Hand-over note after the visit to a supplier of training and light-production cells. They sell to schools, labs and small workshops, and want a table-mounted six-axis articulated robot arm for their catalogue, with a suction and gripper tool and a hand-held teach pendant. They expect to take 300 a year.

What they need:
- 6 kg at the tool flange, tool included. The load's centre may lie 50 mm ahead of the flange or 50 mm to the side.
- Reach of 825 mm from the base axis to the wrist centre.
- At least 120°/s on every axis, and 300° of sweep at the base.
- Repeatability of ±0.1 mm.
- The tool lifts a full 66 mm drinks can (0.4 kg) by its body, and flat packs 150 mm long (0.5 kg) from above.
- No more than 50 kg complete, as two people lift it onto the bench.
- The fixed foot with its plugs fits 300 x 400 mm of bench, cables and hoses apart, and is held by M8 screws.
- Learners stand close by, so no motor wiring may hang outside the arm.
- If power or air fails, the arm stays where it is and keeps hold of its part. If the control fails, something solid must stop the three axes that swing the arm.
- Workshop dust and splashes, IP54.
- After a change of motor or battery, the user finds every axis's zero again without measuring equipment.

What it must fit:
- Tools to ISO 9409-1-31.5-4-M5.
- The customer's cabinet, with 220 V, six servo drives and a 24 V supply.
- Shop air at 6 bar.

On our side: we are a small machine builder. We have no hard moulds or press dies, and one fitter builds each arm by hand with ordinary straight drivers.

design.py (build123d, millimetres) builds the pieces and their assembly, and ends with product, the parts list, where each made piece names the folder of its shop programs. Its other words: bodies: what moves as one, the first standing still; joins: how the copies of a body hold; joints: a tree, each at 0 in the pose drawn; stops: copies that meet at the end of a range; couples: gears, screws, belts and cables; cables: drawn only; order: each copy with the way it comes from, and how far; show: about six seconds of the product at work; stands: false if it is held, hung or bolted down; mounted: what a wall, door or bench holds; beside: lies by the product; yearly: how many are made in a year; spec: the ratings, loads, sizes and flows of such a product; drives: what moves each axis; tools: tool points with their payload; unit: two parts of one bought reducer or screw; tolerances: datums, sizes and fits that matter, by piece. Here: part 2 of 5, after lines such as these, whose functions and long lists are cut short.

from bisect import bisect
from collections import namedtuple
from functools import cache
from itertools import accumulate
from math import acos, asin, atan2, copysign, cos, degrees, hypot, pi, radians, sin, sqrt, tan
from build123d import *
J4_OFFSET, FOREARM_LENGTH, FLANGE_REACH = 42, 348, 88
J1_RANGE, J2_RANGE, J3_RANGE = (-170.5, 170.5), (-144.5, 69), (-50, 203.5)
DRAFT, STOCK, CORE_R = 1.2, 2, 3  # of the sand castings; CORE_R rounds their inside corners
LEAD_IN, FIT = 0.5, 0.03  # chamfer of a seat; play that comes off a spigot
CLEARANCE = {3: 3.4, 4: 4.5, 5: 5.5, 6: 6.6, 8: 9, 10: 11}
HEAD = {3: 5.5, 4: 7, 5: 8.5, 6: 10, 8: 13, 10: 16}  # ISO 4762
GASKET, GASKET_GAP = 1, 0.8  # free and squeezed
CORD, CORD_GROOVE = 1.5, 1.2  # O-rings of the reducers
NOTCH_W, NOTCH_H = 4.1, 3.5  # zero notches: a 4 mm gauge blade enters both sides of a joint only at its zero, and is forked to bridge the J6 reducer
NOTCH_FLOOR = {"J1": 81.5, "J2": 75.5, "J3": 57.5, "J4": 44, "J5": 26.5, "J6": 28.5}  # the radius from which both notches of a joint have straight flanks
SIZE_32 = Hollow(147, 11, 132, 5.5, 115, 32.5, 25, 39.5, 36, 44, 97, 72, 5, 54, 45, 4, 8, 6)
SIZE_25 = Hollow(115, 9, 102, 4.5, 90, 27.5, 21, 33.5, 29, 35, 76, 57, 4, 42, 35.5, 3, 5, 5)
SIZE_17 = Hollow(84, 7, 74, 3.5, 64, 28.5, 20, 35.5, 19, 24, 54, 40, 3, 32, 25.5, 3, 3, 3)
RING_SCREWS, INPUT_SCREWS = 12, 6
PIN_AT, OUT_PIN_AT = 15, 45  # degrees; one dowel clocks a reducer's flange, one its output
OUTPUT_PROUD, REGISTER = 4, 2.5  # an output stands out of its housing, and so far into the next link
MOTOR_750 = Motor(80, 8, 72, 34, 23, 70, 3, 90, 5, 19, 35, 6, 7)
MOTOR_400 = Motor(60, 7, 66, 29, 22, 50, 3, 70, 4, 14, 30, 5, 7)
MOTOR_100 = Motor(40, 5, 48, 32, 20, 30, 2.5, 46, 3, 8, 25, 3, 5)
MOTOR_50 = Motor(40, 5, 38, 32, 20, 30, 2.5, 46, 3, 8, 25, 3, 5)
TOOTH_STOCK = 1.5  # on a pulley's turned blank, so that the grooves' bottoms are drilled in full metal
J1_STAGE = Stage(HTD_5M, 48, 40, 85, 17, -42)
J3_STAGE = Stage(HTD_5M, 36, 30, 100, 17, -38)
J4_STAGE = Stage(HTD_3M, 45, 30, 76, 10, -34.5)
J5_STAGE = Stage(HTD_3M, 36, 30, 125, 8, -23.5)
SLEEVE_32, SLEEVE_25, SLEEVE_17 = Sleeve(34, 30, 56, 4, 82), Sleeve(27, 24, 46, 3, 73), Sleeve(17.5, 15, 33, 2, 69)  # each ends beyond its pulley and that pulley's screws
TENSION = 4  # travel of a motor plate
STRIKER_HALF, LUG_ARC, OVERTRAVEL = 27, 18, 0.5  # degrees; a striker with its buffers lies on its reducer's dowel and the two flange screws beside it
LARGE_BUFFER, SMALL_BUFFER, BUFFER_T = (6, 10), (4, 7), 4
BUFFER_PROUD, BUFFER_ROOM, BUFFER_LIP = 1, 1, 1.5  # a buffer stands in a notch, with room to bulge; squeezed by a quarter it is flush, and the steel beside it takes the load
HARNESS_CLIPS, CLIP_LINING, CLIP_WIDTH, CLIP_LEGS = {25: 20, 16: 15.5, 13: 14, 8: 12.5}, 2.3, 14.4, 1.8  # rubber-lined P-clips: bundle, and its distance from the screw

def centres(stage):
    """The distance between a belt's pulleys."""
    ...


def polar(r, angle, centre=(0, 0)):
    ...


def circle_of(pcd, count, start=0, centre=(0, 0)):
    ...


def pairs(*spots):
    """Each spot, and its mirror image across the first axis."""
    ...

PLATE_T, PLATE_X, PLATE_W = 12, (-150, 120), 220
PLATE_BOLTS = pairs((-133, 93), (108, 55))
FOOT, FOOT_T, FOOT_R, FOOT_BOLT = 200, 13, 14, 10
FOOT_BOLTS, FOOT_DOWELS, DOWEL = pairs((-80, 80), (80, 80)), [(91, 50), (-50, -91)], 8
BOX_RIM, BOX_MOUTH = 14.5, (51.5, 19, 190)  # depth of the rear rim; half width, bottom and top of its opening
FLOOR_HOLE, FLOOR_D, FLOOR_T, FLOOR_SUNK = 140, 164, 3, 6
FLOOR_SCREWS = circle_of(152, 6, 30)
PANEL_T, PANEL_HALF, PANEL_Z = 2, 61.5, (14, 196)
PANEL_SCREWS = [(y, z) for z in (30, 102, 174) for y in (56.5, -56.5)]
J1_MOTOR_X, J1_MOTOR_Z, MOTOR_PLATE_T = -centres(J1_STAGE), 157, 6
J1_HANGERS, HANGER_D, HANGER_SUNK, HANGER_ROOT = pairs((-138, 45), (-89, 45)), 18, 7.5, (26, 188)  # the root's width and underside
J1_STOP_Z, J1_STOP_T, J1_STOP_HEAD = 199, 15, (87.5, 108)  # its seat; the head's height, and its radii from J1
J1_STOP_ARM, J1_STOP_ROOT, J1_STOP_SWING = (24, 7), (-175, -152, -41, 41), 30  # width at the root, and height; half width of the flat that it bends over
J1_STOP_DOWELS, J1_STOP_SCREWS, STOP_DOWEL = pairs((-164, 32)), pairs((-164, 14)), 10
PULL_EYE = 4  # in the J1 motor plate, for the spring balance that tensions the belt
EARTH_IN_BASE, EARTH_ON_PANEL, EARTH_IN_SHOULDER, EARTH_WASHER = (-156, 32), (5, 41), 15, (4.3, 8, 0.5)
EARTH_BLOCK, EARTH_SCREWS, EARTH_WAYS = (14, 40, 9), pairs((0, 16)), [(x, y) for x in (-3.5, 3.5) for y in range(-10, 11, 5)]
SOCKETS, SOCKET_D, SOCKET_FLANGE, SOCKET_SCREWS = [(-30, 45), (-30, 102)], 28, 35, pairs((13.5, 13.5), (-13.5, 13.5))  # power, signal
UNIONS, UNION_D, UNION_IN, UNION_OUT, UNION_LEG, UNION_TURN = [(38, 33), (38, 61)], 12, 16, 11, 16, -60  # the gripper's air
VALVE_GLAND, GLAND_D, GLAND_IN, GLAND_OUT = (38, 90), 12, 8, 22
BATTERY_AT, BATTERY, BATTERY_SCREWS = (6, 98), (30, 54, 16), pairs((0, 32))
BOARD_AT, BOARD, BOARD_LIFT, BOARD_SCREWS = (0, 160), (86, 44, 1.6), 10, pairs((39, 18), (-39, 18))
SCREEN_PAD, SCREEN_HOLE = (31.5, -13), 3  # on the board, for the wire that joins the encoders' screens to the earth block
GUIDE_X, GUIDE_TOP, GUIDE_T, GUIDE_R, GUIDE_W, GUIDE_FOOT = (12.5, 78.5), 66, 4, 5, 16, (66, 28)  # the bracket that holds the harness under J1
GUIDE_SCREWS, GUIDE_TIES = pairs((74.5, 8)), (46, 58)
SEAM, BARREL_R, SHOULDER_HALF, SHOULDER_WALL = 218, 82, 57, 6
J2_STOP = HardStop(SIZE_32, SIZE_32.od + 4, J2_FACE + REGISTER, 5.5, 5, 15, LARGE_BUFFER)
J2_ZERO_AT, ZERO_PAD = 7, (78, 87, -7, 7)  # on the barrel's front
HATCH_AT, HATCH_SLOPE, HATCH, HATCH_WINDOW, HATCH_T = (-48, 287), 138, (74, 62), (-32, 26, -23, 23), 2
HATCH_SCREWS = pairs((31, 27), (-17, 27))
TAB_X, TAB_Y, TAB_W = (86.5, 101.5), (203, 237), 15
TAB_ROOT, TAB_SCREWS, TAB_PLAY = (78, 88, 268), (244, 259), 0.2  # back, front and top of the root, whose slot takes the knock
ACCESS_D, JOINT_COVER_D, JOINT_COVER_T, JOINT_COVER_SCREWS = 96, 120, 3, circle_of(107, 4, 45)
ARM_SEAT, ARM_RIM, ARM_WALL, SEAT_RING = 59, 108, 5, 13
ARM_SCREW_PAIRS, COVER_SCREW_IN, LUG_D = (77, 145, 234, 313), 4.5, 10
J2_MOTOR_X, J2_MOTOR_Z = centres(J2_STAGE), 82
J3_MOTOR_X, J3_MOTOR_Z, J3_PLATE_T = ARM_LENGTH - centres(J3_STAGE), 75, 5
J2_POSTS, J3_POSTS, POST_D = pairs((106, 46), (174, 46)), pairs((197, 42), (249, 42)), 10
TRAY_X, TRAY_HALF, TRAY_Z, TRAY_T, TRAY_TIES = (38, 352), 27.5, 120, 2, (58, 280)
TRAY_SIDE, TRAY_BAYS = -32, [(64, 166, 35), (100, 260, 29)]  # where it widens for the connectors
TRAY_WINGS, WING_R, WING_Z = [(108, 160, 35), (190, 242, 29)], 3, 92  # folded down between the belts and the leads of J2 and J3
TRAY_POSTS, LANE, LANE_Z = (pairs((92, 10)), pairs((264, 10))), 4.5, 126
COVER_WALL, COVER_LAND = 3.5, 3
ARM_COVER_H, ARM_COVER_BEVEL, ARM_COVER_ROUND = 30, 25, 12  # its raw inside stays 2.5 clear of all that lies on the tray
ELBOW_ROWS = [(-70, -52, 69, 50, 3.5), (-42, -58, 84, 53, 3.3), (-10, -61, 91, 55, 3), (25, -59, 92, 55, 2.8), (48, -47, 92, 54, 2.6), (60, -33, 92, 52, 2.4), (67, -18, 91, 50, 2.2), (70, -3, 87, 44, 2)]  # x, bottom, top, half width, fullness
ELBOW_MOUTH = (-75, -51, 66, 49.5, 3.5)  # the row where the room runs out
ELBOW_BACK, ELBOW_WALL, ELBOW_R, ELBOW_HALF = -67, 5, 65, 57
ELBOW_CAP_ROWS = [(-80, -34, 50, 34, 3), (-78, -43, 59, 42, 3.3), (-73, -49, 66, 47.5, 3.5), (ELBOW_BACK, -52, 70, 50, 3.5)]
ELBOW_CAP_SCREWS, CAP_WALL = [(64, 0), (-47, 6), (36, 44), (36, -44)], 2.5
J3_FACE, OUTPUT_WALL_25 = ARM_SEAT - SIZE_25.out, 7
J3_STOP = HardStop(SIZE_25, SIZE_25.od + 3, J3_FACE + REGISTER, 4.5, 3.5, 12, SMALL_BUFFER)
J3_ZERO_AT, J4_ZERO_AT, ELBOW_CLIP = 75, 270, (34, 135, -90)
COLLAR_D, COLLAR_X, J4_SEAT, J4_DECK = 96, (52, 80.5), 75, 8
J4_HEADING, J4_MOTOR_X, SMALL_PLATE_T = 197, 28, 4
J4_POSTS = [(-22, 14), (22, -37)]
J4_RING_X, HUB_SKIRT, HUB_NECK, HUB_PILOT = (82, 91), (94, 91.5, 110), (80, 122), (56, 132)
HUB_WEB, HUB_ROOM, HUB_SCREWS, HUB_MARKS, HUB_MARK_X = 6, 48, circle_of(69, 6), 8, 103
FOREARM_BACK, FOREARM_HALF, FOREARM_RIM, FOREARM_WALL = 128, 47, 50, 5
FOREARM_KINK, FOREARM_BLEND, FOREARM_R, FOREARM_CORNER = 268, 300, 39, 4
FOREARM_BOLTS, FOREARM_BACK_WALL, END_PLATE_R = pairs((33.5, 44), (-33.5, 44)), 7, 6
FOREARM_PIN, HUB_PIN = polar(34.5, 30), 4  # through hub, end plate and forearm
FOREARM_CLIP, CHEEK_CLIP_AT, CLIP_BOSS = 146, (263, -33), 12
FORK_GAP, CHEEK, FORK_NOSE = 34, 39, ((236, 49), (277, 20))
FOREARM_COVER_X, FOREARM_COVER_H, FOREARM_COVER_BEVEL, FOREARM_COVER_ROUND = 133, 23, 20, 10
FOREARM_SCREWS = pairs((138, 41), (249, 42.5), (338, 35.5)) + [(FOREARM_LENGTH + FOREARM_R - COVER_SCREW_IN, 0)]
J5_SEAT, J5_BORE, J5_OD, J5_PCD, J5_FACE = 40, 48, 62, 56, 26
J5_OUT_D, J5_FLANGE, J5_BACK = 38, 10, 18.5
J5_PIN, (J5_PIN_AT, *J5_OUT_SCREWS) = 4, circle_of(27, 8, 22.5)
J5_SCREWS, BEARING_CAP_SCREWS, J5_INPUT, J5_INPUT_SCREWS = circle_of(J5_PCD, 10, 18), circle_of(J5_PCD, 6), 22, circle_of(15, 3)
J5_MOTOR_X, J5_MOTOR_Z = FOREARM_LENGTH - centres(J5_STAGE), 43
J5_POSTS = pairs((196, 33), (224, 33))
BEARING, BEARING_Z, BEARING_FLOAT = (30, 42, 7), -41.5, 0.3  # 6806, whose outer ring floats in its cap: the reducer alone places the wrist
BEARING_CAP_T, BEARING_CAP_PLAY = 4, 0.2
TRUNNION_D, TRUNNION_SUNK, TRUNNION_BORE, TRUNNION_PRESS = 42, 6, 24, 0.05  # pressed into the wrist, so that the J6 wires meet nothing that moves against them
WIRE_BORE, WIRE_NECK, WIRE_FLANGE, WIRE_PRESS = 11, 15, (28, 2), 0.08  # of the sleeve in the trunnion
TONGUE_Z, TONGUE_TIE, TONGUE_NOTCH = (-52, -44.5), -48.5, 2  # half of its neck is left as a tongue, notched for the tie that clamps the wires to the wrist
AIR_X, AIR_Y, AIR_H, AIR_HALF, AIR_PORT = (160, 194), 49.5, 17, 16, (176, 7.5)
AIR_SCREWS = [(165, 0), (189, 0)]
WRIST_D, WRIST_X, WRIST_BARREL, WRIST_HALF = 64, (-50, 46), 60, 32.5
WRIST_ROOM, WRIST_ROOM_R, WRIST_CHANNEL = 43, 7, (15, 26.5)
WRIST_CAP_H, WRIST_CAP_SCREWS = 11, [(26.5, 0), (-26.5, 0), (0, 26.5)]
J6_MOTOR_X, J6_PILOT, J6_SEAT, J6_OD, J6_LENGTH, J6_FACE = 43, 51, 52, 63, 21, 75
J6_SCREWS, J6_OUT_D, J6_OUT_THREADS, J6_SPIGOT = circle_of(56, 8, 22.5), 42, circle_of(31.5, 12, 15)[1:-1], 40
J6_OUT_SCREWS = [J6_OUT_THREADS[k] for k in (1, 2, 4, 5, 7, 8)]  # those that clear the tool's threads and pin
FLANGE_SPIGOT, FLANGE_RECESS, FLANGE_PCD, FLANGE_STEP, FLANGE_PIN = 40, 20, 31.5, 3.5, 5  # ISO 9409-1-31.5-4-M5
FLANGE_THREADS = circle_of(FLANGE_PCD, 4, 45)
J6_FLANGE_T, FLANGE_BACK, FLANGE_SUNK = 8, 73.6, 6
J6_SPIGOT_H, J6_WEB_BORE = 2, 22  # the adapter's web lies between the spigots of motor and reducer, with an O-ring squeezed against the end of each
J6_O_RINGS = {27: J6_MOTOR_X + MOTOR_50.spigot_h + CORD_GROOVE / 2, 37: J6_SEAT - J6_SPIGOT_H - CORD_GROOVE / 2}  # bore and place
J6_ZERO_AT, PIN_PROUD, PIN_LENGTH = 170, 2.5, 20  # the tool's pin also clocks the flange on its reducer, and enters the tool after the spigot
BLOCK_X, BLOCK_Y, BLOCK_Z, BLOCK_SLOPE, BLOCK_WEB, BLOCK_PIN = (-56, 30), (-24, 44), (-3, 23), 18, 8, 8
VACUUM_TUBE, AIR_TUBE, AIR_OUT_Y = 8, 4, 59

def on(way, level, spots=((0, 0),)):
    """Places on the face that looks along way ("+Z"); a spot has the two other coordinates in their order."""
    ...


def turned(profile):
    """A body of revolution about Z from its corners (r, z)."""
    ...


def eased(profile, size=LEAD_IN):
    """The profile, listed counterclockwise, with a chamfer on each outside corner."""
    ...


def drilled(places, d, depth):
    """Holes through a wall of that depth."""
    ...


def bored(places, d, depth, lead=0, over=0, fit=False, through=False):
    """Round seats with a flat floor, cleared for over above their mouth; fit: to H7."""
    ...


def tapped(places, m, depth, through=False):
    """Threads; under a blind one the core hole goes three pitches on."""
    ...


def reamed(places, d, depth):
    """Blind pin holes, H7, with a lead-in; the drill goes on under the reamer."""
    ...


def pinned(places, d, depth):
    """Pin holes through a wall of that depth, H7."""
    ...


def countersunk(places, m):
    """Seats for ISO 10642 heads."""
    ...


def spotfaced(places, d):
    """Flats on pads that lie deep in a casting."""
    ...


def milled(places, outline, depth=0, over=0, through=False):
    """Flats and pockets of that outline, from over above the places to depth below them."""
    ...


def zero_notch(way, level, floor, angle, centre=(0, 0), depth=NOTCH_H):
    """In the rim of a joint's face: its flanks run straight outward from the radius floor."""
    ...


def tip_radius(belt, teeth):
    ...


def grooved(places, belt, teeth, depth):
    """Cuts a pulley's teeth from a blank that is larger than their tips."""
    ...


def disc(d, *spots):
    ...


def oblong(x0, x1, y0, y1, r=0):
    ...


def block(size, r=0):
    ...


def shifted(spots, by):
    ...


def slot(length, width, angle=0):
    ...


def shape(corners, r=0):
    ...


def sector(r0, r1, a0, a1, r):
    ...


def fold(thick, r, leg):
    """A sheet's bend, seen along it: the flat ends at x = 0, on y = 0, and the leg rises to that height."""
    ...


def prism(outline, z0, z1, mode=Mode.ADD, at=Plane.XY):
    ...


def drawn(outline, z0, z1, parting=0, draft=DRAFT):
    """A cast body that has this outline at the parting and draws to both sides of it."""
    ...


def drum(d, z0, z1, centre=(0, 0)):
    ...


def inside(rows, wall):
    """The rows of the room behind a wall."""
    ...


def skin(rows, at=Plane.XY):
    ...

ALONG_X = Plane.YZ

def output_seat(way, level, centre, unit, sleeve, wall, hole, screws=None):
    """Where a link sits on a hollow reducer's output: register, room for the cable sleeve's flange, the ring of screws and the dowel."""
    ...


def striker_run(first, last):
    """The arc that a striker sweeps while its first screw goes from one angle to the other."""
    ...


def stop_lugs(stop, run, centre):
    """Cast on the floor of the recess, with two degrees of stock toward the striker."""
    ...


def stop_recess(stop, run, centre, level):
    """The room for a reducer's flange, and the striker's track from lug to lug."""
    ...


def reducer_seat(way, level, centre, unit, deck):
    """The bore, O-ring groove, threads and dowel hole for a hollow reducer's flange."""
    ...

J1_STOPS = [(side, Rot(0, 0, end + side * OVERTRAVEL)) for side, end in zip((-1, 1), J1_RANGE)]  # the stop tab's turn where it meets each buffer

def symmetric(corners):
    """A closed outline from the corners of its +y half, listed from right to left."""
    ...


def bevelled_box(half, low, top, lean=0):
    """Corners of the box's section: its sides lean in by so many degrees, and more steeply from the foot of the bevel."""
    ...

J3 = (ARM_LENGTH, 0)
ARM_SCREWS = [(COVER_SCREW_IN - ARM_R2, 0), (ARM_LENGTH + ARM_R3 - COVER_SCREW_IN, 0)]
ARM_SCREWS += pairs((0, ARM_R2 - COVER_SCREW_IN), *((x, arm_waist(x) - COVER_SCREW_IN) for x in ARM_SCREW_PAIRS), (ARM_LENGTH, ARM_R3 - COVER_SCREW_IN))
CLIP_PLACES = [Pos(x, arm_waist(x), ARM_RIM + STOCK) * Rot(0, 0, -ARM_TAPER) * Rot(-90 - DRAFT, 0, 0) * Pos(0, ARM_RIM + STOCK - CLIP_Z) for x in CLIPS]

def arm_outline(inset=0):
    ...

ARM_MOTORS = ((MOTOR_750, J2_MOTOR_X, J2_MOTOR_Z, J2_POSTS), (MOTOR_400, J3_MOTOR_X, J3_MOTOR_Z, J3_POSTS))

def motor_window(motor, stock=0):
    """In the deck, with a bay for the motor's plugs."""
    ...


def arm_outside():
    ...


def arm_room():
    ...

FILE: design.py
def make_upper_arm():
    with BuildPart() as part:
        add(arm_outside())
        add(arm_room(), mode=Mode.SUBTRACT)
        milled(on("+Z", ARM_RIM), arm_outline(-6), over=STOCK + 1)
        tapped(on("+Z", ARM_RIM, ARM_SCREWS), 3, 8)
        for motor, along, top, posts in ARM_MOTORS:
            milled(on("+Z", top, posts), block((26, 14), 6.5), over=STOCK + 1)
            milled(on("+Z", top, [(along, 0)]), motor_window(motor), top - ARM_SEAT - 1, through=True)
            tapped(on("+Z", top, posts), motor.screw, 2 * motor.screw + 1)
        for centre, unit in (((0, 0), SIZE_32), (J3, SIZE_25)):
            milled(on("-Z", ARM_SEAT, [centre]), disc(unit.od + 10), over=STOCK + 1)
            reducer_seat("-Z", ARM_SEAT, centre, unit, SEAT_RING)
        zero_notch("-Z", ARM_SEAT, NOTCH_FLOOR["J2"], J2_ZERO_AT - 90, depth=NOTCH_H + 1)
        zero_notch("-Z", ARM_SEAT, NOTCH_FLOOR["J3"], J3_ZERO_AT, J3, NOTCH_H + 1)
        tapped(CLIP_PLACES, 4, ARM_WALL + 4, through=True)
    return part.part


# ======== Blue covers
def bevelled(outline, height, bevel, edge, wall=0):
    """A flat crown on a bevel and a short land; with wall, the room under it."""
    slope, low = atan2(bevel, height - COVER_LAND), -STOCK - 1
    with BuildPart() as part:
        add(drawn(outline(wall / cos(slope) - (COVER_LAND - low) * tan(slope)), low, height - wall, low, degrees(slope)))
        fillet(part.faces().sort_by(Axis.Z)[-1].edges(), edge - wall)
        add(drawn(outline(wall), -STOCK, height + 1, -STOCK), mode=Mode.INTERSECT)
    return part.part


def cover_room(outline, height, bevel, edge, screws):
    with BuildPart() as room:
        add(bevelled(outline, height, bevel, edge, COVER_WALL))
        add(drawn(disc(LUG_D + 2.5, *screws), -STOCK - 1, height, -STOCK - 1, 2), mode=Mode.SUBTRACT)
    return room.part


def cover(outline, height, bevel, edge, screws):
    with BuildPart() as part:
        add(bevelled(outline, height, bevel, edge))
        add(cover_room(outline, height, bevel, edge, screws), mode=Mode.SUBTRACT)
        milled(on("-Z", 0), outline(-6), over=STOCK + 1)
        bored(on("+Z", COVER_LAND, screws), 6.5, 0, over=10)
        drilled(on("+Z", COVER_LAND, screws), CLEARANCE[3], COVER_LAND)
    return part.part


def forearm_outline(inset=0, back=FOREARM_COVER_X, corner=FOREARM_CORNER):
    reach = hypot(FOREARM_LENGTH - FOREARM_KINK, FOREARM_HALF)
    touch = 180 - degrees(atan2(FOREARM_HALF, FOREARM_LENGTH - FOREARM_KINK) + acos(FOREARM_R / reach))
    tip, half = polar(FOREARM_R - inset, touch, (FOREARM_LENGTH, 0)), FOREARM_HALF - inset
    kink = FOREARM_KINK - inset * tan(radians(90 - touch) / 2)
    with BuildSketch() as sketch:
        with BuildLine():
            Polyline(tip, (kink, half), (back + inset, half), (back + inset, -half), (kink, -half), (tip[0], -tip[1]))
            ThreePointArc((tip[0], -tip[1]), (FOREARM_LENGTH + FOREARM_R - inset, 0), tip)
        make_face()
        fillet([v for v in sketch.vertices() if abs(v.X - kink) < 0.1], FOREARM_BLEND - inset)
        if corner > inset:
            fillet(sketch.vertices().group_by(Axis.X)[0], corner - inset)
    return Sketch([f if f.normal_at().Z > 0 else -f for f in sketch.faces()])


def forearm_cover_outline(inset=0):
    return forearm_outline(inset, corner=0)


ARM_COVER = (arm_outline, ARM_COVER_H, ARM_COVER_BEVEL, ARM_COVER_ROUND, ARM_SCREWS)
FOREARM_COVER = (forearm_cover_outline, FOREARM_COVER_H, FOREARM_COVER_BEVEL, FOREARM_COVER_ROUND, FOREARM_SCREWS)


def make_arm_cover():
    return cover(*ARM_COVER)


def make_forearm_cover():
    return cover(*FOREARM_COVER)


# ======== Elbow
J4 = (J4_OFFSET, 0)
J3_RUN = striker_run(90 - J3_RANGE[1], 90 - J3_RANGE[0])
J4_MOTOR = polar(centres(J4_STAGE), J4_HEADING, J4)


def elbow_outside():
    with BuildPart() as part:
        add(skin(ELBOW_ROWS))
        prism(disc(COLLAR_D, J4), COLLAR_X[0], COLLAR_X[1] + STOCK + 2, at=ALONG_X)
        add(drawn(oblong(ELBOW_BACK - STOCK - 0.5, COLLAR_X[1] + STOCK + 0.5, -100, 120), -80, 80), mode=Mode.INTERSECT)
        add(drawn(disc(2 * ELBOW_R), -ELBOW_HALF - STOCK, ELBOW_HALF + STOCK))
        add(drawn(disc(J3_STOP.recess - 2 * STOCK), J3_STOP.floor + STOCK, ELBOW_HALF + STOCK, ELBOW_HALF + STOCK), mode=Mode.SUBTRACT)
        stop_lugs(J3_STOP, J3_RUN, (0, 0))
    return part.part


def elbow_room():
    rows = inside([ELBOW_MOUTH] + ELBOW_ROWS[1:-2], ELBOW_WALL)
    roof = J3_STOP.floor - J3_STOP.track - ELBOW_WALL - 0.5
    with BuildPart() as room:
        add(skin(rows))
        prism(disc(COLLAR_D - 2 * ELBOW_WALL - 2, J4), COLLAR_X[0] - 6, J4_SEAT - J4_DECK, at=ALONG_X)
        add(drum(2 * (ELBOW_R - ELBOW_WALL - 1), 6.5 - ELBOW_HALF, roof))
        prism(disc(2 * ELBOW_R - 2), roof, 80, Mode.SUBTRACT)
        prism(disc(SIZE_17.body + 2 * STOCK, J4), J4_SEAT - SIZE_17.depth - STOCK, J4_SEAT - J4_DECK, at=ALONG_X)
        prism(disc(SIZE_25.out_d + 6), J3_FACE - OUTPUT_WALL_25 - STOCK, J3_FACE, Mode.SUBTRACT)
        prism(disc(LUG_D, *J4_POSTS), J4_MOTOR_X + SMALL_PLATE_T - STOCK, J4_SEAT, Mode.SUBTRACT, ALONG_X)
        prism(disc(LUG_D, *ELBOW_CAP_SCREWS), ELBOW_BACK - 10, ELBOW_BACK + 13, Mode.SUBTRACT, ALONG_X)
        prism(disc(SIZE_17.body - 2 * STOCK, J4), COLLAR_X[0], COLLAR_X[1] + STOCK + 2, at=ALONG_X)
        prism(disc(ACCESS_D), -ELBOW_HALF - STOCK, 8 - ELBOW_HALF)
        prism(disc(SLEEVE_25.od + 4), 0, J3_FACE + REGISTER + STOCK)
    return room.part


def make_elbow():
    with BuildPart() as part:
        add(elbow_outside())
        add(elbow_room(), mode=Mode.SUBTRACT)
        for way, level in (("+Z", ELBOW_HALF), ("-Z", -ELBOW_HALF)):
            milled(on(way, level), disc(2 * ELBOW_R + 10), over=STOCK + 1)
        stop_recess(J3_STOP, J3_RUN, (0, 0), ELBOW_HALF)
        output_seat("+Z", J3_FACE, (0, 0), SIZE_25, SLEEVE_25, OUTPUT_WALL_25, SLEEVE_25.od + 8)
        zero_notch("+Z", ELBOW_HALF, NOTCH_FLOOR["J3"], J3_ZERO_AT + 90)
        tapped(on("+Z", J3_FACE, [polar(*ELBOW_CLIP[:2])]), 5, OUTPUT_WALL_25 + STOCK, through=True)
        milled(on("-Z", J3_FACE - OUTPUT_WALL_25), disc(SIZE_25.out_pcd + 10), over=STOCK + 1)
        spotfaced(on("-Z", J3_FACE - OUTPUT_WALL_25, [polar(*ELBOW_CLIP[:2])]), CLIP_BOSS)
        tapped(on("-Z", -ELBOW_HALF, JOINT_COVER_SCREWS), 4, 8, through=True)
        milled(on("+X", COLLAR_X[1], [J4]), disc(COLLAR_D + 10), over=STOCK + 1)
        bored(on("+X", COLLAR_X[1], [J4]), SIZE_17.od + 1, COLLAR_X[1] - J4_SEAT, LEAD_IN)
        reducer_seat("+X", J4_SEAT, J4, SIZE_17, J4_DECK)
        milled(on("-X", ELBOW_BACK), oblong(-64, 82, -62, 62, 24), over=STOCK + 1)
        tapped(on("-X", ELBOW_BACK, ELBOW_CAP_SCREWS), 3, 7)
        spotfaced(on("-X", J4_MOTOR_X + SMALL_PLATE_T, J4_POSTS), LUG_D + 2)
        tapped(on("-X", J4_MOTOR_X + SMALL_PLATE_T, J4_POSTS), 4, 9)
    return part.part


# ======== Forearm
J5 = (FOREARM_LENGTH, 0)
FOREARM_CLIP_AT = (FOREARM_CLIP, -HARNESS_CLIPS[13])
FOREARM_CLIP_Z = -13 / 2 - CLIP_LINING


def fork_gap(grow=0):
    (x0, y0), (x1, y1) = FORK_NOSE
    x0, x1, end = x0 - grow, x1 - grow * 0.8, FOREARM_LENGTH + FOREARM_R + 14
    return shape([(x0, -y0 - 12), (end, -y0 - 12), (end, y0 + 12), (x0, y0 + 12), (x0, y0), (x1, y1), (x1, -y1), (x0, -y0)], 5)


def forearm_outside():
    swell = FOREARM_RIM * tan(radians(DRAFT))
    with BuildPart() as part:
        add(drawn(forearm_outline(-swell, FOREARM_BACK - STOCK + 0.5, END_PLATE_R), -FOREARM_RIM - STOCK, FOREARM_RIM + STOCK))
        add(drawn(oblong(AIR_X[0] - 1, AIR_X[1] + 1, FOREARM_HALF - 4, AIR_Y + STOCK, 1), -AIR_HALF - 1, AIR_HALF + 1))
    return part.part


def forearm_room():
    end = FOREARM_RIM + STOCK
    with BuildPart() as room:
        prism(forearm_outline(FOREARM_WALL, FOREARM_BACK + FOREARM_BACK_WALL - FOREARM_WALL, 9), -end, end)
        prism(fork_gap(FOREARM_WALL + 2), -CHEEK, CHEEK, Mode.SUBTRACT)
        prism(disc(J5_OD + 8, J5), -J5_SEAT - STOCK, J5_SEAT + STOCK, Mode.SUBTRACT)
        for side in (1, -1):
            prism(disc(LUG_D, *FOREARM_SCREWS), *sorted((side * (CHEEK - 4), side * end)), Mode.SUBTRACT)
        for y, z in FOREARM_BOLTS:
            prism(oblong(*sorted((y - copysign(6, y), y * 1.5)), *sorted((z - copysign(6, z), copysign(end, z))), 3), FOREARM_BACK, FOREARM_BACK + 17, Mode.SUBTRACT, ALONG_X)
        for x, y in J5_POSTS:
            prism(Pos(x, y + copysign(8, y)) * slot(16, POST_D - 1, 90), J5_MOTOR_Z - 13, J5_MOTOR_Z + STOCK, Mode.SUBTRACT)
        prism(Pos(*FOREARM_CLIP_AT) * Pos(0, -16) * slot(32, CLIP_BOSS, 90), FOREARM_CLIP_Z - 8, FOREARM_CLIP_Z + STOCK, Mode.SUBTRACT)
        prism(Pos(*CHEEK_CLIP_AT) * Pos(0, -8) * slot(16, CLIP_BOSS, 90), -end, 4 - CHEEK, Mode.SUBTRACT)
        prism(disc(J5_BORE - 2 * STOCK, J5), -end, end)
        prism(fork_gap(), -FORK_GAP, FORK_GAP)
    return room.part


def make_forearm():
    with BuildPart() as part:
        add(forearm_outside())
        add(forearm_room(), mode=Mode.SUBTRACT)
        for way, side, screws in (("+Z", 1, J5_SCREWS), ("-Z", -1, BEARING_CAP_SCREWS)):
            milled(on(way, side * FOREARM_RIM), forearm_outline(-6, FOREARM_BACK - STOCK), over=STOCK + 1)
            tapped(on(way, side * FOREARM_RIM, FOREARM_SCREWS), 3, 7)
            bored(on(way, side * FOREARM_RIM, [J5]), J5_OD + 1.5, FOREARM_RIM - J5_SEAT)
            tapped(on(way, side * J5_SEAT, shifted(screws, J5)), 3, J5_SEAT - FORK_GAP, through=True)
        bored(on("+Z", J5_SEAT, [J5]), J5_BORE, 2 * J5_SEAT, LEAD_IN, fit=True, through=True)
        milled(on("+Z", J5_MOTOR_Z), oblong(J5_POSTS[0][0] - 14, J5_POSTS[2][0] + 14, -41, 41, 6), over=STOCK + 1)
        tapped(on("+Z", J5_MOTOR_Z, J5_POSTS), 3, 7)
        milled(on("-X", FOREARM_BACK), oblong(-56, 56, -60, 60, 12), over=STOCK + 2)
        bored(on("-X", FOREARM_BACK), HUB_PILOT[0], FOREARM_BACK_WALL + 0.5, LEAD_IN, fit=True, through=True)
        tapped(on("-X", FOREARM_BACK, FOREARM_BOLTS), 5, 11.5)
        pinned(on("-X", FOREARM_BACK, [FOREARM_PIN]), HUB_PIN, FOREARM_BACK_WALL + 0.5)
        spotfaced(on("+Z", FOREARM_CLIP_Z, [FOREARM_CLIP_AT]), CLIP_BOSS + 4)
        tapped(on("+Z", FOREARM_CLIP_Z, [FOREARM_CLIP_AT]), 5, 8, through=True)
        tapped(on("-Z", -FOREARM_RIM, [CHEEK_CLIP_AT]), 5, 8)
        zero_notch("+Y", FOREARM_R + 1, 1 - NOTCH_H, 90, (FOREARM_LENGTH, -FORK_GAP), FOREARM_R + 1 - NOTCH_FLOOR["J5"])  # cut from the cheek's edge
        milled(on("+Y", AIR_Y), oblong(AIR_X[0] - 6, AIR_X[1] + 6, -AIR_HALF - 6, AIR_HALF + 6, 8), over=STOCK + 1)
        milled(on("+Y", AIR_Y, [(AIR_PORT[0], 0)]), slot(2 * AIR_PORT[1], 13, 90), 8.5, through=True)
        tapped(on("+Y", AIR_Y, AIR_SCREWS), 3, 8, through=True)
    return part.part

# ======== Wrist
def wrist_outside():
    with BuildPart() as part:
        prism(disc(WRIST_D), WRIST_X[0] - 4, WRIST_X[1] + 4, at=ALONG_X)
        add(drawn(oblong(WRIST_X[0] - STOCK - 0.5, WRIST_X[1] + STOCK + 0.5, -50, 50), -50, 50), mode=Mode.INTERSECT)
        add(drawn(disc(WRIST_BARREL), -WRIST_HALF - STOCK, WRIST_HALF + STOCK))
    return part.part


def wrist_room():
    half, (wide, deep) = WRIST_ROOM / 2, WRIST_CHANNEL
    with BuildPart() as room:
        prism(oblong(-half, half, -half, half, WRIST_ROOM_R), WRIST_X[0] - 4, WRIST_X[1] + 4, at=ALONG_X)
        prism(oblong(STOCK - wide / 2, wide / 2 - STOCK, STOCK - deep, 0, 2), WRIST_X[0] - 4, WRIST_X[1] + 4, at=ALONG_X)
    return room.part


def make_wrist():
    wide, deep = WRIST_CHANNEL
    with BuildPart() as part:
        add(wrist_outside())
        add(wrist_room(), mode=Mode.SUBTRACT)
        for way, level in (("+Z", WRIST_HALF), ("-Z", -WRIST_HALF)):
            milled(on(way, level), disc(WRIST_BARREL + 8), over=STOCK + 1)
        bored(on("+Z", WRIST_HALF), J5_BORE + 1.5, WRIST_HALF - J5_FACE - REGISTER, LEAD_IN)
        bored(on("+Z", J5_FACE + REGISTER), J5_OUT_D, REGISTER, LEAD_IN, fit=True)
        drilled(on("+Z", J5_FACE, J5_OUT_SCREWS), CLEARANCE[4], J5_FACE - WRIST_ROOM / 2)
        pinned(on("+Z", J5_FACE, [J5_PIN_AT]), J5_PIN, J5_FACE - WRIST_ROOM / 2)
        zero_notch("-Z", -WRIST_HALF, NOTCH_FLOOR["J5"], 90)
        bored(on("-Z", -WRIST_HALF), TRUNNION_D, TRUNNION_SUNK, LEAD_IN, fit=True)
        bored(on("-Z", TRUNNION_SUNK - WRIST_HALF), TRUNNION_D - 3, 9, through=True)
        countersunk(on("-Z", WRIST_ROOM / 2, J5_OUT_SCREWS), 4)
        for way, level in zip(("-X", "+X"), WRIST_X):
            milled(on(way, level), disc(WRIST_D + 8), over=STOCK + 1)
            milled(on(way, level, [(0, 8 - deep)]), block((wide, 16), 4.1), abs(level) - TRUNNION_D / 2 + 4)  # the channel for the motor's plugs
        bored(on("+X", WRIST_X[1]), J6_PILOT, WRIST_X[1] - J6_MOTOR_X + 0.5, 0.3, fit=True)
        tapped(on("+X", WRIST_X[1], J6_SCREWS), 3, 8)
        tapped(on("-X", WRIST_X[0], WRIST_CAP_SCREWS), 3, 7)
    return part.part


# ======== Caps, gaskets and sheet pieces
def make_elbow_cap():
    with BuildPart() as part:
        add(skin(ELBOW_CAP_ROWS))
        crown = ELBOW_CAP_ROWS[0][0] + CAP_WALL
        with BuildPart(mode=Mode.SUBTRACT):
            add(skin([(min(x + CAP_WALL, ELBOW_BACK), y0 + CAP_WALL, y1 - CAP_WALL, half - CAP_WALL, fullness) for x, y0, y1, half, fullness in ELBOW_CAP_ROWS]))
            prism(disc(LUG_D + 1, *ELBOW_CAP_SCREWS), crown, ELBOW_BACK, Mode.SUBTRACT, ALONG_X)
        bored(on("-X", ELBOW_BACK - COVER_LAND, ELBOW_CAP_SCREWS), 6.5, 0, over=12)
        drilled(on("-X", ELBOW_BACK - COVER_LAND, ELBOW_CAP_SCREWS), CLEARANCE[3], COVER_LAND)
    return part.part


def make_wrist_cap():
    with BuildPart() as part:
        prism(disc(WRIST_D), -WRIST_CAP_H, 0)
        fillet(part.edges().sort_by(Axis.Z)[0], WRIST_CAP_H - COVER_LAND - 1)
        prism(disc(WRIST_ROOM), CAP_WALL - WRIST_CAP_H, 0, Mode.SUBTRACT)
        bored(on("-Z", -COVER_LAND, WRIST_CAP_SCREWS), 6.5, 0, over=WRIST_CAP_H)
        drilled(on("-Z", -COVER_LAND, WRIST_CAP_SCREWS), CLEARANCE[3], COVER_LAND)
    return part.part


def gasket(outline, screws, m):
    with BuildPart() as part:
        with BuildSketch():
            add(outline(0.2))
            add(outline(ARM_WALL), mode=Mode.SUBTRACT)
            add(disc(2 * COVER_SCREW_IN - 1, *screws))
            add(disc(CLEARANCE[m], *screws), mode=Mode.SUBTRACT)
        extrude(amount=GASKET)
    return part.part


def make_arm_gasket():
    return gasket(arm_outline, ARM_SCREWS, 3)


def make_forearm_gasket():
    return gasket(forearm_cover_outline, FOREARM_SCREWS, 3)


def panel_outline():
    return shape(bevelled_box(PANEL_HALF, *PANEL_Z), 5)


def make_panel_gasket():
    half, low, high = BOX_MOUTH
    with BuildPart() as part:
        with BuildSketch():
            add(panel_outline())
            add(oblong(-half, half, low, high, 4), mode=Mode.SUBTRACT)
            add(disc(CLEARANCE[4], *PANEL_SCREWS), mode=Mode.SUBTRACT)
        extrude(amount=GASKET)
    return part.part


PANEL_NUTS = [spot for socket in SOCKETS for spot in shifted(SOCKET_SCREWS, socket)]


def make_rear_panel():
    with BuildPart() as part:
        with BuildSketch():
            add(panel_outline())
            add(disc(CLEARANCE[4], *PANEL_SCREWS, *shifted(EARTH_SCREWS, EARTH_ON_PANEL)), mode=Mode.SUBTRACT)
            add(disc(SOCKET_D + 0.5, *SOCKETS), mode=Mode.SUBTRACT)
            add(disc(UNION_D + 0.5, *UNIONS), mode=Mode.SUBTRACT)
            add(disc(GLAND_D + 0.5, VALVE_GLAND), mode=Mode.SUBTRACT)
            add(disc(CLEARANCE[3], *PANEL_NUTS, *shifted(BATTERY_SCREWS, BATTERY_AT), *shifted(BOARD_SCREWS, BOARD_AT)), mode=Mode.SUBTRACT)
        extrude(amount=PANEL_T)
    return part.part


def make_floor_plate():
    with BuildPart() as part:
        with BuildSketch():
            add(disc(FLOOR_D))
            add(disc(CLEARANCE[4], *FLOOR_SCREWS), mode=Mode.SUBTRACT)
        extrude(amount=FLOOR_T)
    return part.part


GUIDE_BEND = GUIDE_X[0] + GUIDE_T + GUIDE_R  # where the foot ends


def guide_foot():
    with BuildSketch() as sketch:
        add(oblong(GUIDE_BEND, GUIDE_X[1], -GUIDE_W / 2, GUIDE_W / 2))
        add(oblong(GUIDE_FOOT[0], GUIDE_X[1], -GUIDE_FOOT[1] / 2, GUIDE_FOOT[1] / 2, 3))
    return sketch.sketch


def make_harness_guide():
    """It stands on the ledge round the floor's opening, z = 0, and the harness is tied to its leg."""
    with BuildPart() as part:
        prism(guide_foot(), 0, GUIDE_T)
        prism(fold(GUIDE_T, GUIDE_R, GUIDE_TOP - FOOT_T), -GUIDE_W / 2, GUIDE_W / 2, at=Plane((GUIDE_BEND, 0, 0), (-1, 0, 0), (0, 1, 0)))
        tapped(on("-Z", 0, GUIDE_SCREWS), 4, GUIDE_T, through=True)
    return part.part


def tray_outline():
    """Slotted, because it stands on both sliding motor plates."""
    with BuildSketch() as sketch:
        add(oblong(*TRAY_X, -TRAY_HALF, TRAY_HALF, 8))
        for x0, x1, edge in TRAY_BAYS:
            add(oblong(x0, x1, TRAY_SIDE, edge, 4))
        with Locations(*TRAY_POSTS[0], *TRAY_POSTS[1]):
            SlotCenterToCenter(TENSION, CLEARANCE[3], mode=Mode.SUBTRACT)
    return sketch.sketch


def make_cable_tray():
    with BuildPart() as part:
        prism(tray_outline(), 0, TRAY_T)
        for x0, x1, edge in TRAY_WINGS:
            prism(fold(TRAY_T, WING_R, TRAY_Z + TRAY_T - WING_Z), 0, x1 - x0, at=Plane((x1, edge, TRAY_T), (0, 1, 0), (-1, 0, 0)))
    return part.part


def buffer(size):
    with BuildPart() as part:
        prism(block(size, 0.5), 0, BUFFER_T)
    return part.part


def make_large_buffer():
    return buffer(LARGE_BUFFER)


def make_small_buffer():
    return buffer(SMALL_BUFFER)


def make_hatch():
    with BuildPart() as part:
        with BuildSketch():
            add(block(HATCH, 6))
            add(disc(CLEARANCE[3], *HATCH_SCREWS), mode=Mode.SUBTRACT)
        extrude(amount=HATCH_T)
    return part.part


def make_joint_cover():
    with BuildPart() as part:
        with BuildSketch():
            add(disc(JOINT_COVER_D))
            add(disc(CLEARANCE[4], *JOINT_COVER_SCREWS), mode=Mode.SUBTRACT)
        extrude(amount=JOINT_COVER_T)
    return part.part


def make_mounting_plate():
    with BuildPart() as part:
        prism(oblong(*PLATE_X, -PLATE_W / 2, PLATE_W / 2, 4), 0, PLATE_T)
        tapped(on("+Z", PLATE_T, FOOT_BOLTS), FOOT_BOLT, PLATE_T, through=True)
        bored(on("+Z", PLATE_T, FOOT_DOWELS), DOWEL, PLATE_T, LEAD_IN, fit=True, through=True)
        bored(on("+Z", PLATE_T, PLATE_BOLTS), HEAD[8] + 1, 8)
        drilled(on("+Z", PLATE_T - 8, PLATE_BOLTS), CLEARANCE[8], PLATE_T - 8)
    return part.part


def make_junction_board():
    with BuildPart() as part:
        with BuildSketch():
            add(block(BOARD, 2))
            add(disc(3.2, *BOARD_SCREWS), mode=Mode.SUBTRACT)
            add(disc(SCREEN_HOLE, SCREEN_PAD), mode=Mode.SUBTRACT)
        extrude(amount=BOARD[2])
    return part.part


# ======== Motor plates, each about its motor's axis, with the motor under z = 0
def motor_screws(motor):
    return circle_of(motor.pcd, 4, 45)


J1_EARS, J2_EARS, J3_EARS = (shifted(spots, (-x, 0)) for spots, x in ((J1_HANGERS, J1_MOTOR_X), (J2_POSTS, J2_MOTOR_X), (J3_POSTS, J3_MOTOR_X)))
J4_EARS, J5_EARS = shifted(J4_POSTS, (-J4_MOTOR[0], -J4_MOTOR[1])), shifted(J5_POSTS, (-J5_MOTOR_X, 0))
J2_TRAY_POSTS, J3_TRAY_POSTS = shifted(TRAY_POSTS[0], (-J2_MOTOR_X, 0)), shifted(TRAY_POSTS[1], (-J3_MOTOR_X, 0))


def plate_outline(motor, ears, ear, more=(), heading=0):
    """The motor's square, with an ear round each slot and a tongue under the posts in more."""
    half = motor.frame / 2
    with BuildSketch() as sketch:
        add(block((motor.frame, motor.frame), 3))
        for x, y in ears:
            root = Vector(max(ear / 2 - half, min(half - ear / 2, x)), max(ear / 2 - half, min(half - ear / 2, y)))
            way = Vector(x, y) - root
            add(Pos(x, y) * slot(TENSION + 2, ear, heading))
            add(Pos(root + way / 2) * slot(way.length, ear, degrees(atan2(way.Y, way.X))))
        if more:
            x, y = more[0]
            add(oblong(*sorted((0, x + copysign(6, x))), -y - 6, y + 6, 5))
        offset(amount=3.2)
        offset(amount=-3.2)
    return sketch.sketch


def motor_plate(motor, thick, ears, m, posts=(), heading=0):
    with BuildPart() as part:
        with BuildSketch():
            add(plate_outline(motor, ears, {40: 10, 60: 12, 80: 13.5}[motor.frame], posts, heading))
            with Locations(*ears):
                SlotCenterToCenter(TENSION, CLEARANCE[m], heading, mode=Mode.SUBTRACT)
        extrude(amount=thick)
        bored(on("-Z", 0), motor.spigot, thick, LEAD_IN, fit=True, through=True)
        tapped(on("-Z", 0, motor_screws(motor)), motor.screw, thick, through=True)
        if posts:
            tapped(on("-Z", 0, posts), 3, thick, through=True)
    return part.part


def make_j1_motor_plate():
    x, y = J1_EARS[0]
    with BuildPart() as part:
        prism(oblong(x - 8, MOTOR_750.frame / 2, -y - 5, y + 5, 6), 0, MOTOR_PLATE_T)
        drilled(on("-Z", 0, [(x - 4, 0)]), PULL_EYE, MOTOR_PLATE_T)
        bored(on("-Z", 0), MOTOR_750.spigot, MOTOR_PLATE_T, LEAD_IN, fit=True, through=True)
        tapped(on("-Z", 0, motor_screws(MOTOR_750) + J1_EARS), 5, MOTOR_PLATE_T, through=True)
    return part.part


def make_j2_motor_plate():
    return motor_plate(MOTOR_750, MOTOR_PLATE_T, J2_EARS, 5, J2_TRAY_POSTS)


def make_j3_motor_plate():
    return motor_plate(MOTOR_400, J3_PLATE_T, J3_EARS, 4, J3_TRAY_POSTS)


def make_j4_motor_plate():
    return motor_plate(MOTOR_100, SMALL_PLATE_T, J4_EARS, 4, heading=J4_HEADING)


def make_j5_motor_plate():
    return motor_plate(MOTOR_100, SMALL_PLATE_T, J5_EARS, 3)


# ======== Reducer pulleys, in their reducer's frame: z = 0 is its seat; cable sleeves
Wheel = namedtuple("Wheel", "stage pilot end bore screws m grip recess")  # end: of the input shaft; grip: of the screws
WHEEL_32 = Wheel(J1_STAGE, SIZE_32.in_d, SIZE_32.end, SIZE_32.bore, circle_of(SIZE_32.in_pcd, INPUT_SCREWS), 4, 5.5, 56)
WHEEL_25 = Wheel(J3_STAGE, SIZE_25.in_d, SIZE_25.end, SIZE_25.bore, circle_of(SIZE_25.in_pcd, INPUT_SCREWS), 3, 6.5, 43)
WHEEL_17 = Wheel(J4_STAGE, SIZE_17.in_d, SIZE_17.end, SIZE_17.bore, circle_of(SIZE_17.in_pcd, INPUT_SCREWS), 3, 4, 0)
WHEEL_J5 = Wheel(J5_STAGE, J5_INPUT, J5_BACK + 3.5, 7, J5_INPUT_SCREWS, 3, 3, 22)


def wheel_profile(wheel):
    """The turned blank."""
    belt, teeth, width, middle = wheel.stage.belt, wheel.stage.wheel, wheel.stage.width, wheel.stage.middle
    tip, low, high, web = round(tip_radius(belt, teeth) + TOOTH_STOCK, 1), middle - width / 2, middle + width / 2, -wheel.end - wheel.grip
    back = [(wheel.bore / 2, web), (wheel.recess / 2, web), (wheel.recess / 2, low)] if wheel.recess else [(wheel.bore / 2, low)]
    return eased(back + [(tip, low), (tip, high), (wheel.pilot / 2 + 0.01, high), (wheel.pilot / 2 + 0.01, -wheel.end), (wheel.bore / 2, -wheel.end)], 0.3)


def reducer_pulley(wheel):
    stage = wheel.stage
    with BuildPart() as part:
        add(turned(wheel_profile(wheel)))
        grooved(on("+Z", stage.middle + stage.width / 2), stage.belt, stage.wheel, stage.width)
        drilled(on("-Z", -wheel.end - wheel.grip, wheel.screws), CLEARANCE[wheel.m], wheel.grip)
    return part.part


def make_pulley_32():
    return reducer_pulley(WHEEL_32)


def make_pulley_25():
    return reducer_pulley(WHEEL_25)


def make_pulley_17():
    return reducer_pulley(WHEEL_17)


def make_wrist_pulley():
    return reducer_pulley(WHEEL_J5)


def sleeve_profile(sleeve):
    """From the output's face, z = 0, down through the hollow shaft; both mouths are flared."""
    end, mouth, flare = sleeve.flange_t - sleeve.length, sleeve.bore / 2, (sleeve.od - sleeve.bore) / 2 - 0.7
    return [(mouth, end + 1.5 * flare), (mouth + flare, end), (sleeve.od / 2 - 0.3, end), (sleeve.od / 2, end + 0.3), (sleeve.od / 2, 0), (sleeve.flange / 2, 0),
            (sleeve.flange / 2, sleeve.flange_t - LEAD_IN), (sleeve.flange / 2 - LEAD_IN, sleeve.flange_t), (mouth + 1.5, sleeve.flange_t), (mouth, sleeve.flange_t - 1.5)]


def make_sleeve_32():
    return turned(sleeve_profile(SLEEVE_32))


def make_sleeve_25():
    return turned(sleeve_profile(SLEEVE_25))


def make_sleeve_17():
    return turned(sleeve_profile(SLEEVE_17))


def trunnion_sleeve_profile():
    """In the wrist's frame; its mouth opens like a trumpet toward the J6 motor."""
    bore, neck, seat, flange = WIRE_BORE / 2, WIRE_NECK / 2, (TRUNNION_BORE + WIRE_PRESS) / 2, WIRE_FLANGE[0] / 2
    end, back, mouth = TONGUE_Z[0], BEARING_Z - WIRE_FLANGE[1], TRUNNION_SUNK - WRIST_HALF
    return eased([(bore, end), (neck, end), (neck, back), (flange, back), (flange, BEARING_Z), (seat, BEARING_Z), (seat, mouth), (seat - 1.5, mouth), (bore + 2, mouth - 2), (bore + 0.5, mouth - 5), (bore, mouth - 9)], 0.3)


def make_trunnion_sleeve():
    end, root = TONGUE_Z
    with BuildPart() as part:
        add(turned(trunnion_sleeve_profile()))
        milled(on("-X", 0, [(0, end)]), block((2 * WIRE_NECK, 2 * (root - end)), 3.1), over=WIRE_NECK / 2)
        milled(on("-X", 0, [(0, TONGUE_TIE)]), slot(WIRE_NECK + 4, 4.1), TONGUE_NOTCH)
    return part.part


# ======== Stop tab, J1 stop, strikers, J4 ring, hub and end plate, trunnion, bearing cap, air block, J6 adapter and flange
TAB_SUNK, RING_SUNK, AIR_SUNK = 6, 3.5, 3.5
J4_FACE = J4_SEAT + SIZE_17.out


def make_stop_tab():
    """In the shoulder's x and y."""
    (x0, x1), (y0, y1), (back, front, top) = TAB_X, TAB_Y, TAB_ROOT
    screws = [(y, TAB_W / 2) for y in TAB_SCREWS]
    with BuildPart() as part:
        prism(shape([(x0, y0), (x1, y0), (x1, y1), (front, y1), (front, top), (back, top), (back, SEAM), (x0, SEAM)], 0.5), 0, TAB_W)
        bored(on("+X", front, screws), HEAD[6] + 0.5, TAB_SUNK)
        drilled(on("+X", front - TAB_SUNK, screws), CLEARANCE[6], front - TAB_SUNK - back)
    return part.part


def buffer_notch(start, size, side):
    """For a buffer whose face lies on X and whose back looks toward side; the steel beside it begins at the radius start."""
    return oblong(start + BUFFER_LIP, start + BUFFER_LIP + size[0] + BUFFER_ROOM, *sorted((0, side * BUFFER_T)))


def make_j1_stop():
    """In the base's x and y; the flanks of its head lie flat on the stop tab at each end of J1."""
    (nose, neck), (wide, high), (back, front, _, half) = J1_STOP_HEAD, J1_STOP_ARM, J1_STOP_ROOT
    faces = [(side, turn * Pos(0, side * TAB_W / 2)) for side, turn in J1_STOPS]
    flank = [tuple((faces[1][1] * Pos(r, BUFFER_PROUD)).position)[:2] for r in (nose, neck)]
    with BuildPart() as part:
        with BuildSketch() as outline:
            add(shape(symmetric([*flank, (front, wide / 2), (front, half), (back, half)])))
            fillet([v for v in outline.vertices() if v.X < front + 1], 4)
            for side, face in faces:
                add(face * buffer_notch(nose, LARGE_BUFFER, side), mode=Mode.SUBTRACT)
        extrude(amount=J1_STOP_T)
        milled(on("+Z", J1_STOP_T), oblong(back - 10, -neck, -half - 10, half + 10, 8.1), J1_STOP_T - high)
        pinned(on("+Z", high, J1_STOP_DOWELS), STOP_DOWEL, high)
        drilled(on("+Z", high, J1_STOP_SCREWS), CLEARANCE[6], high)
        countersunk(on("+Z", high, J1_STOP_SCREWS), 6)
    return part.part


def striker(stop):
    """On its reducer's flange, z = 0; each end has a notch for a buffer, and outside that a land."""
    unit, m = stop.unit, stop.unit.screw
    screws, ends, inner = circle_of(unit.pcd, RING_SCREWS)[:2], (PIN_AT - STRIKER_HALF, PIN_AT + STRIKER_HALF), unit.body / 2 + 0.5
    with BuildPart() as part:
        with BuildSketch():
            add(sector(inner, unit.od / 2 - 1, *ends, 1))
            for side, end in zip((1, -1), ends):
                add(Rot(0, 0, end) * oblong(0, unit.od, -BUFFER_PROUD, BUFFER_PROUD), mode=Mode.SUBTRACT)
                add(Rot(0, 0, end) * buffer_notch(inner, stop.buffer, side), mode=Mode.SUBTRACT)
        extrude(amount=stop.thick)
        bored(on("+Z", stop.thick, screws), HEAD[m] + 0.5, m)
        drilled(on("+Z", stop.thick - m, screws), CLEARANCE[m], stop.thick - m)
        pinned(on("+Z", stop.thick, [polar(unit.pcd / 2, PIN_AT)]), unit.pin, stop.thick)
    return part.part


def make_j2_striker():
    return striker(J2_STOP)


def make_j3_striker():
    return striker(J3_STOP)


def ring_profile():
    back, front = J4_RING_X
    return eased([(SIZE_17.body / 2 + 0.05, back), (COLLAR_D / 2, back), (COLLAR_D / 2, front), (SIZE_17.body / 2 + 0.05, front)])


def make_j4_ring():
    screws, (back, front) = circle_of(SIZE_17.pcd, RING_SCREWS), J4_RING_X
    with BuildPart() as part:
        add(turned(ring_profile()))
        bored(on("+Z", front, screws), HEAD[3] + 1, RING_SUNK)
        drilled(on("+Z", front - RING_SUNK, screws), CLEARANCE[3], front - RING_SUNK - back)
        pinned(on("+Z", front, [polar(SIZE_17.pcd / 2, PIN_AT)]), SIZE_17.pin, front - back)
        zero_notch("+Z", front, NOTCH_FLOOR["J4"], J4_ZERO_AT)
    return part.part


def hub_profile():
    (skirt, back, shoulder), (neck, face), (pilot, front) = HUB_SKIRT, HUB_NECK, HUB_PILOT
    seat, floor, hole = J4_FACE + SLEEVE_17.flange_t + 0.1, J4_FACE + HUB_WEB, SLEEVE_17.bore / 2 + 3
    return eased([(hole, seat), (SLEEVE_17.flange / 2 + 0.1, seat), (SLEEVE_17.flange / 2 + 0.1, J4_FACE), (SIZE_17.out_d / 2 + 0.01, J4_FACE), (SIZE_17.out_d / 2 + 0.01, back), (skirt / 2, back), (skirt / 2, shoulder),
                  (neck / 2, shoulder), (neck / 2, face), ((pilot - FIT) / 2, face), ((pilot - FIT) / 2, front), (HUB_ROOM / 2, front), (HUB_ROOM / 2, floor), (hole, floor)])


def make_j4_hub():
    with BuildPart() as part:
        add(turned(hub_profile()))
        drilled(on("-Z", J4_FACE, circle_of(SIZE_17.out_pcd, RING_SCREWS)), CLEARANCE[3], HUB_WEB)
        pinned(on("-Z", J4_FACE, [polar(SIZE_17.out_pcd / 2, OUT_PIN_AT)]), SIZE_17.out_pin, HUB_WEB)
        zero_notch("-Z", HUB_SKIRT[1], NOTCH_FLOOR["J4"], J4_ZERO_AT)
        tapped(on("+Z", HUB_NECK[1], HUB_SCREWS), 4, 8)
        reamed(on("+Z", HUB_NECK[1], [FOREARM_PIN]), HUB_PIN, 7)
        tapped([Rot(0, 0, 360 * (k + 0.5) / HUB_MARKS) * on("+X", HUB_SKIRT[0] / 2, [(0, HUB_MARK_X)])[0] for k in range(HUB_MARKS)], 3, 4)  # for tube clips
    return part.part


def make_end_plate():
    thick = FOREARM_BACK - HUB_NECK[1]
    with BuildPart() as part:
        prism(block((2 * FOREARM_HALF + 2, 2 * FOREARM_RIM), END_PLATE_R), 0, thick)
        bored(on("-Z", 0), HUB_PILOT[0], thick, LEAD_IN, fit=True, through=True)
        drilled(on("+Z", thick, HUB_SCREWS), CLEARANCE[4], thick)
        countersunk(on("+Z", thick, HUB_SCREWS), 4)
        drilled(on("+Z", thick, FOREARM_BOLTS), CLEARANCE[5], thick)
        pinned(on("-Z", 0, [FOREARM_PIN]), HUB_PIN, thick)
    return part.part


def trunnion_profile():
    """In the wrist's frame."""
    bore, journal, seat, shoulder = TRUNNION_BORE / 2, BEARING[0] / 2 + 0.005, (TRUNNION_D + TRUNNION_PRESS) / 2, BEARING_Z + BEARING[2]
    return eased([(bore, BEARING_Z), (journal, BEARING_Z), (journal, shoulder), (BEARING[0] / 2 + 1.5, shoulder), (BEARING[0] / 2 + 1.5, -WRIST_HALF), (seat, -WRIST_HALF),
                  (seat, TRUNNION_SUNK - WRIST_HALF), (bore, TRUNNION_SUNK - WRIST_HALF)], 0.3)


def make_trunnion():
    return turned(trunnion_profile())


def bearing_cap_profile():
    """From the cheek's seat, z = 0, toward the wrist; its lip keeps bearing and trunnion captive."""
    cheek, floor, spigot, seat = J5_SEAT - FORK_GAP, J5_SEAT + BEARING_Z - BEARING_FLOAT, (J5_BORE - BEARING_CAP_PLAY) / 2, BEARING[1] / 2 + 0.006
    return eased([(seat - 1.5, -BEARING_CAP_T), (J5_OD / 2, -BEARING_CAP_T), (J5_OD / 2, 0), (spigot, 0), (spigot, cheek), (seat, cheek), (seat, floor), (seat - 1.5, floor)], 0.3)


def make_bearing_cap():
    with BuildPart() as part:
        add(turned(bearing_cap_profile()))
        drilled(on("-Z", -BEARING_CAP_T, BEARING_CAP_SCREWS), CLEARANCE[3], BEARING_CAP_T)
    return part.part


AIR_INLETS = pairs(AIR_PORT)


def air_block_outline():
    return oblong(*AIR_X, -AIR_HALF, AIR_HALF, 4)


def make_air_block():
    """Two passages turn the gripper's air from inside the forearm toward the wrist."""
    outlets, rise = [(y, AIR_OUT_Y - AIR_Y) for _, y in AIR_INLETS], AIR_OUT_Y - AIR_Y
    with BuildPart() as part:
        prism(air_block_outline(), 0, AIR_H)
        bored(on("+Z", AIR_H, AIR_SCREWS), HEAD[3] + 0.5, AIR_SUNK)
        drilled(on("+Z", AIR_H - AIR_SUNK, AIR_SCREWS), CLEARANCE[3], AIR_H - AIR_SUNK)
        tapped(on("-Z", 0, AIR_INLETS), 5, 6)
        bored(on("-Z", 0, AIR_INLETS), 3, rise + 2)
        tapped(on("+X", AIR_X[1], outlets), 5, 6)
        bored(on("+X", AIR_X[1], outlets), 3, AIR_X[1] - AIR_PORT[0])
    return part.part


def adapter_profile():
    face, spigot = WRIST_X[1], MOTOR_50.spigot / 2 + 0.01
    back, front = (x + side * CORD_GROOVE / 2 for x, side in zip(J6_O_RINGS.values(), (1, -1)))
    return eased([(spigot, J6_MOTOR_X), ((J6_PILOT - FIT) / 2, J6_MOTOR_X), ((J6_PILOT - FIT) / 2, face), (J6_OD / 2, face), (J6_OD / 2, J6_SEAT),
                  (J6_SPIGOT / 2 + 0.01, J6_SEAT), (J6_SPIGOT / 2 + 0.01, front), (J6_WEB_BORE / 2, front), (J6_WEB_BORE / 2, back), (spigot, back)], 0.3)

def make_j6_adapter():
    with BuildPart() as part:
        add(turned(adapter_profile()))
        tapped(on("+Z", J6_SEAT, motor_screws(MOTOR_50)), 3, J6_SEAT - J6_MOTOR_X, through=True)
        drilled(on("+Z", J6_SEAT, J6_SCREWS), CLEARANCE[3], J6_SEAT - WRIST_X[1])
        zero_notch("+Z", J6_SEAT, NOTCH_FLOOR["J6"], J6_ZERO_AT)
    return part.part


def flange_profile():
    step, floor = FLANGE_REACH - FLANGE_STEP, FLANGE_REACH - 4
    return eased([(5, J6_FACE), (J6_OUT_D / 2 + 0.01, J6_FACE), (J6_OUT_D / 2 + 0.01, FLANGE_BACK), (J6_OD / 2, FLANGE_BACK), (J6_OD / 2, step), ((FLANGE_SPIGOT - FIT) / 2, step),
                  ((FLANGE_SPIGOT - FIT) / 2, FLANGE_REACH), (FLANGE_RECESS / 2 + 0.01, FLANGE_REACH), (FLANGE_RECESS / 2 + 0.01, floor), (5, floor)], 0.4)


def make_tool_flange():
    """Its face is ISO 9409-1-31.5-4-M5."""
    thick = FLANGE_REACH - J6_FACE
    with BuildPart() as part:
        add(turned(flange_profile()))
        bored(on("+Z", FLANGE_REACH, J6_OUT_SCREWS), HEAD[3] + 0.5, FLANGE_SUNK)
        drilled(on("+Z", FLANGE_REACH - FLANGE_SUNK, J6_OUT_SCREWS), CLEARANCE[3], thick - FLANGE_SUNK)
        tapped(on("+Z", FLANGE_REACH, FLANGE_THREADS), 5, thick, through=True)
        pinned(on("+Z", FLANGE_REACH, [(FLANGE_PCD / 2, 0)]), FLANGE_PIN, thick)
        zero_notch("+Z", FLANGE_REACH - FLANGE_STEP, NOTCH_FLOOR["J6"], J6_ZERO_AT, depth=6)
    return part.part


# ======== Tool
SLOPE = Pos(0, BLOCK_Y[1] - BLOCK_SLOPE, BLOCK_Z[0]) * Rot(45, 0, 0) * Rot(0, 180, 0)  # X against the tool's, Y down the slope


def tool_block_outline():
    return oblong(*BLOCK_X, *BLOCK_Y, 1)


def tool_block_slopes():
    for place in (SLOPE, Pos(BLOCK_X[0] + BLOCK_SLOPE, 0, BLOCK_Z[0]) * Rot(0, 0, 90) * Rot(45, 0, 0) * Rot(0, 180, 0)):
        prism(block((200, 80)), 0, BLOCK_SLOPE, Mode.SUBTRACT, Plane(place))
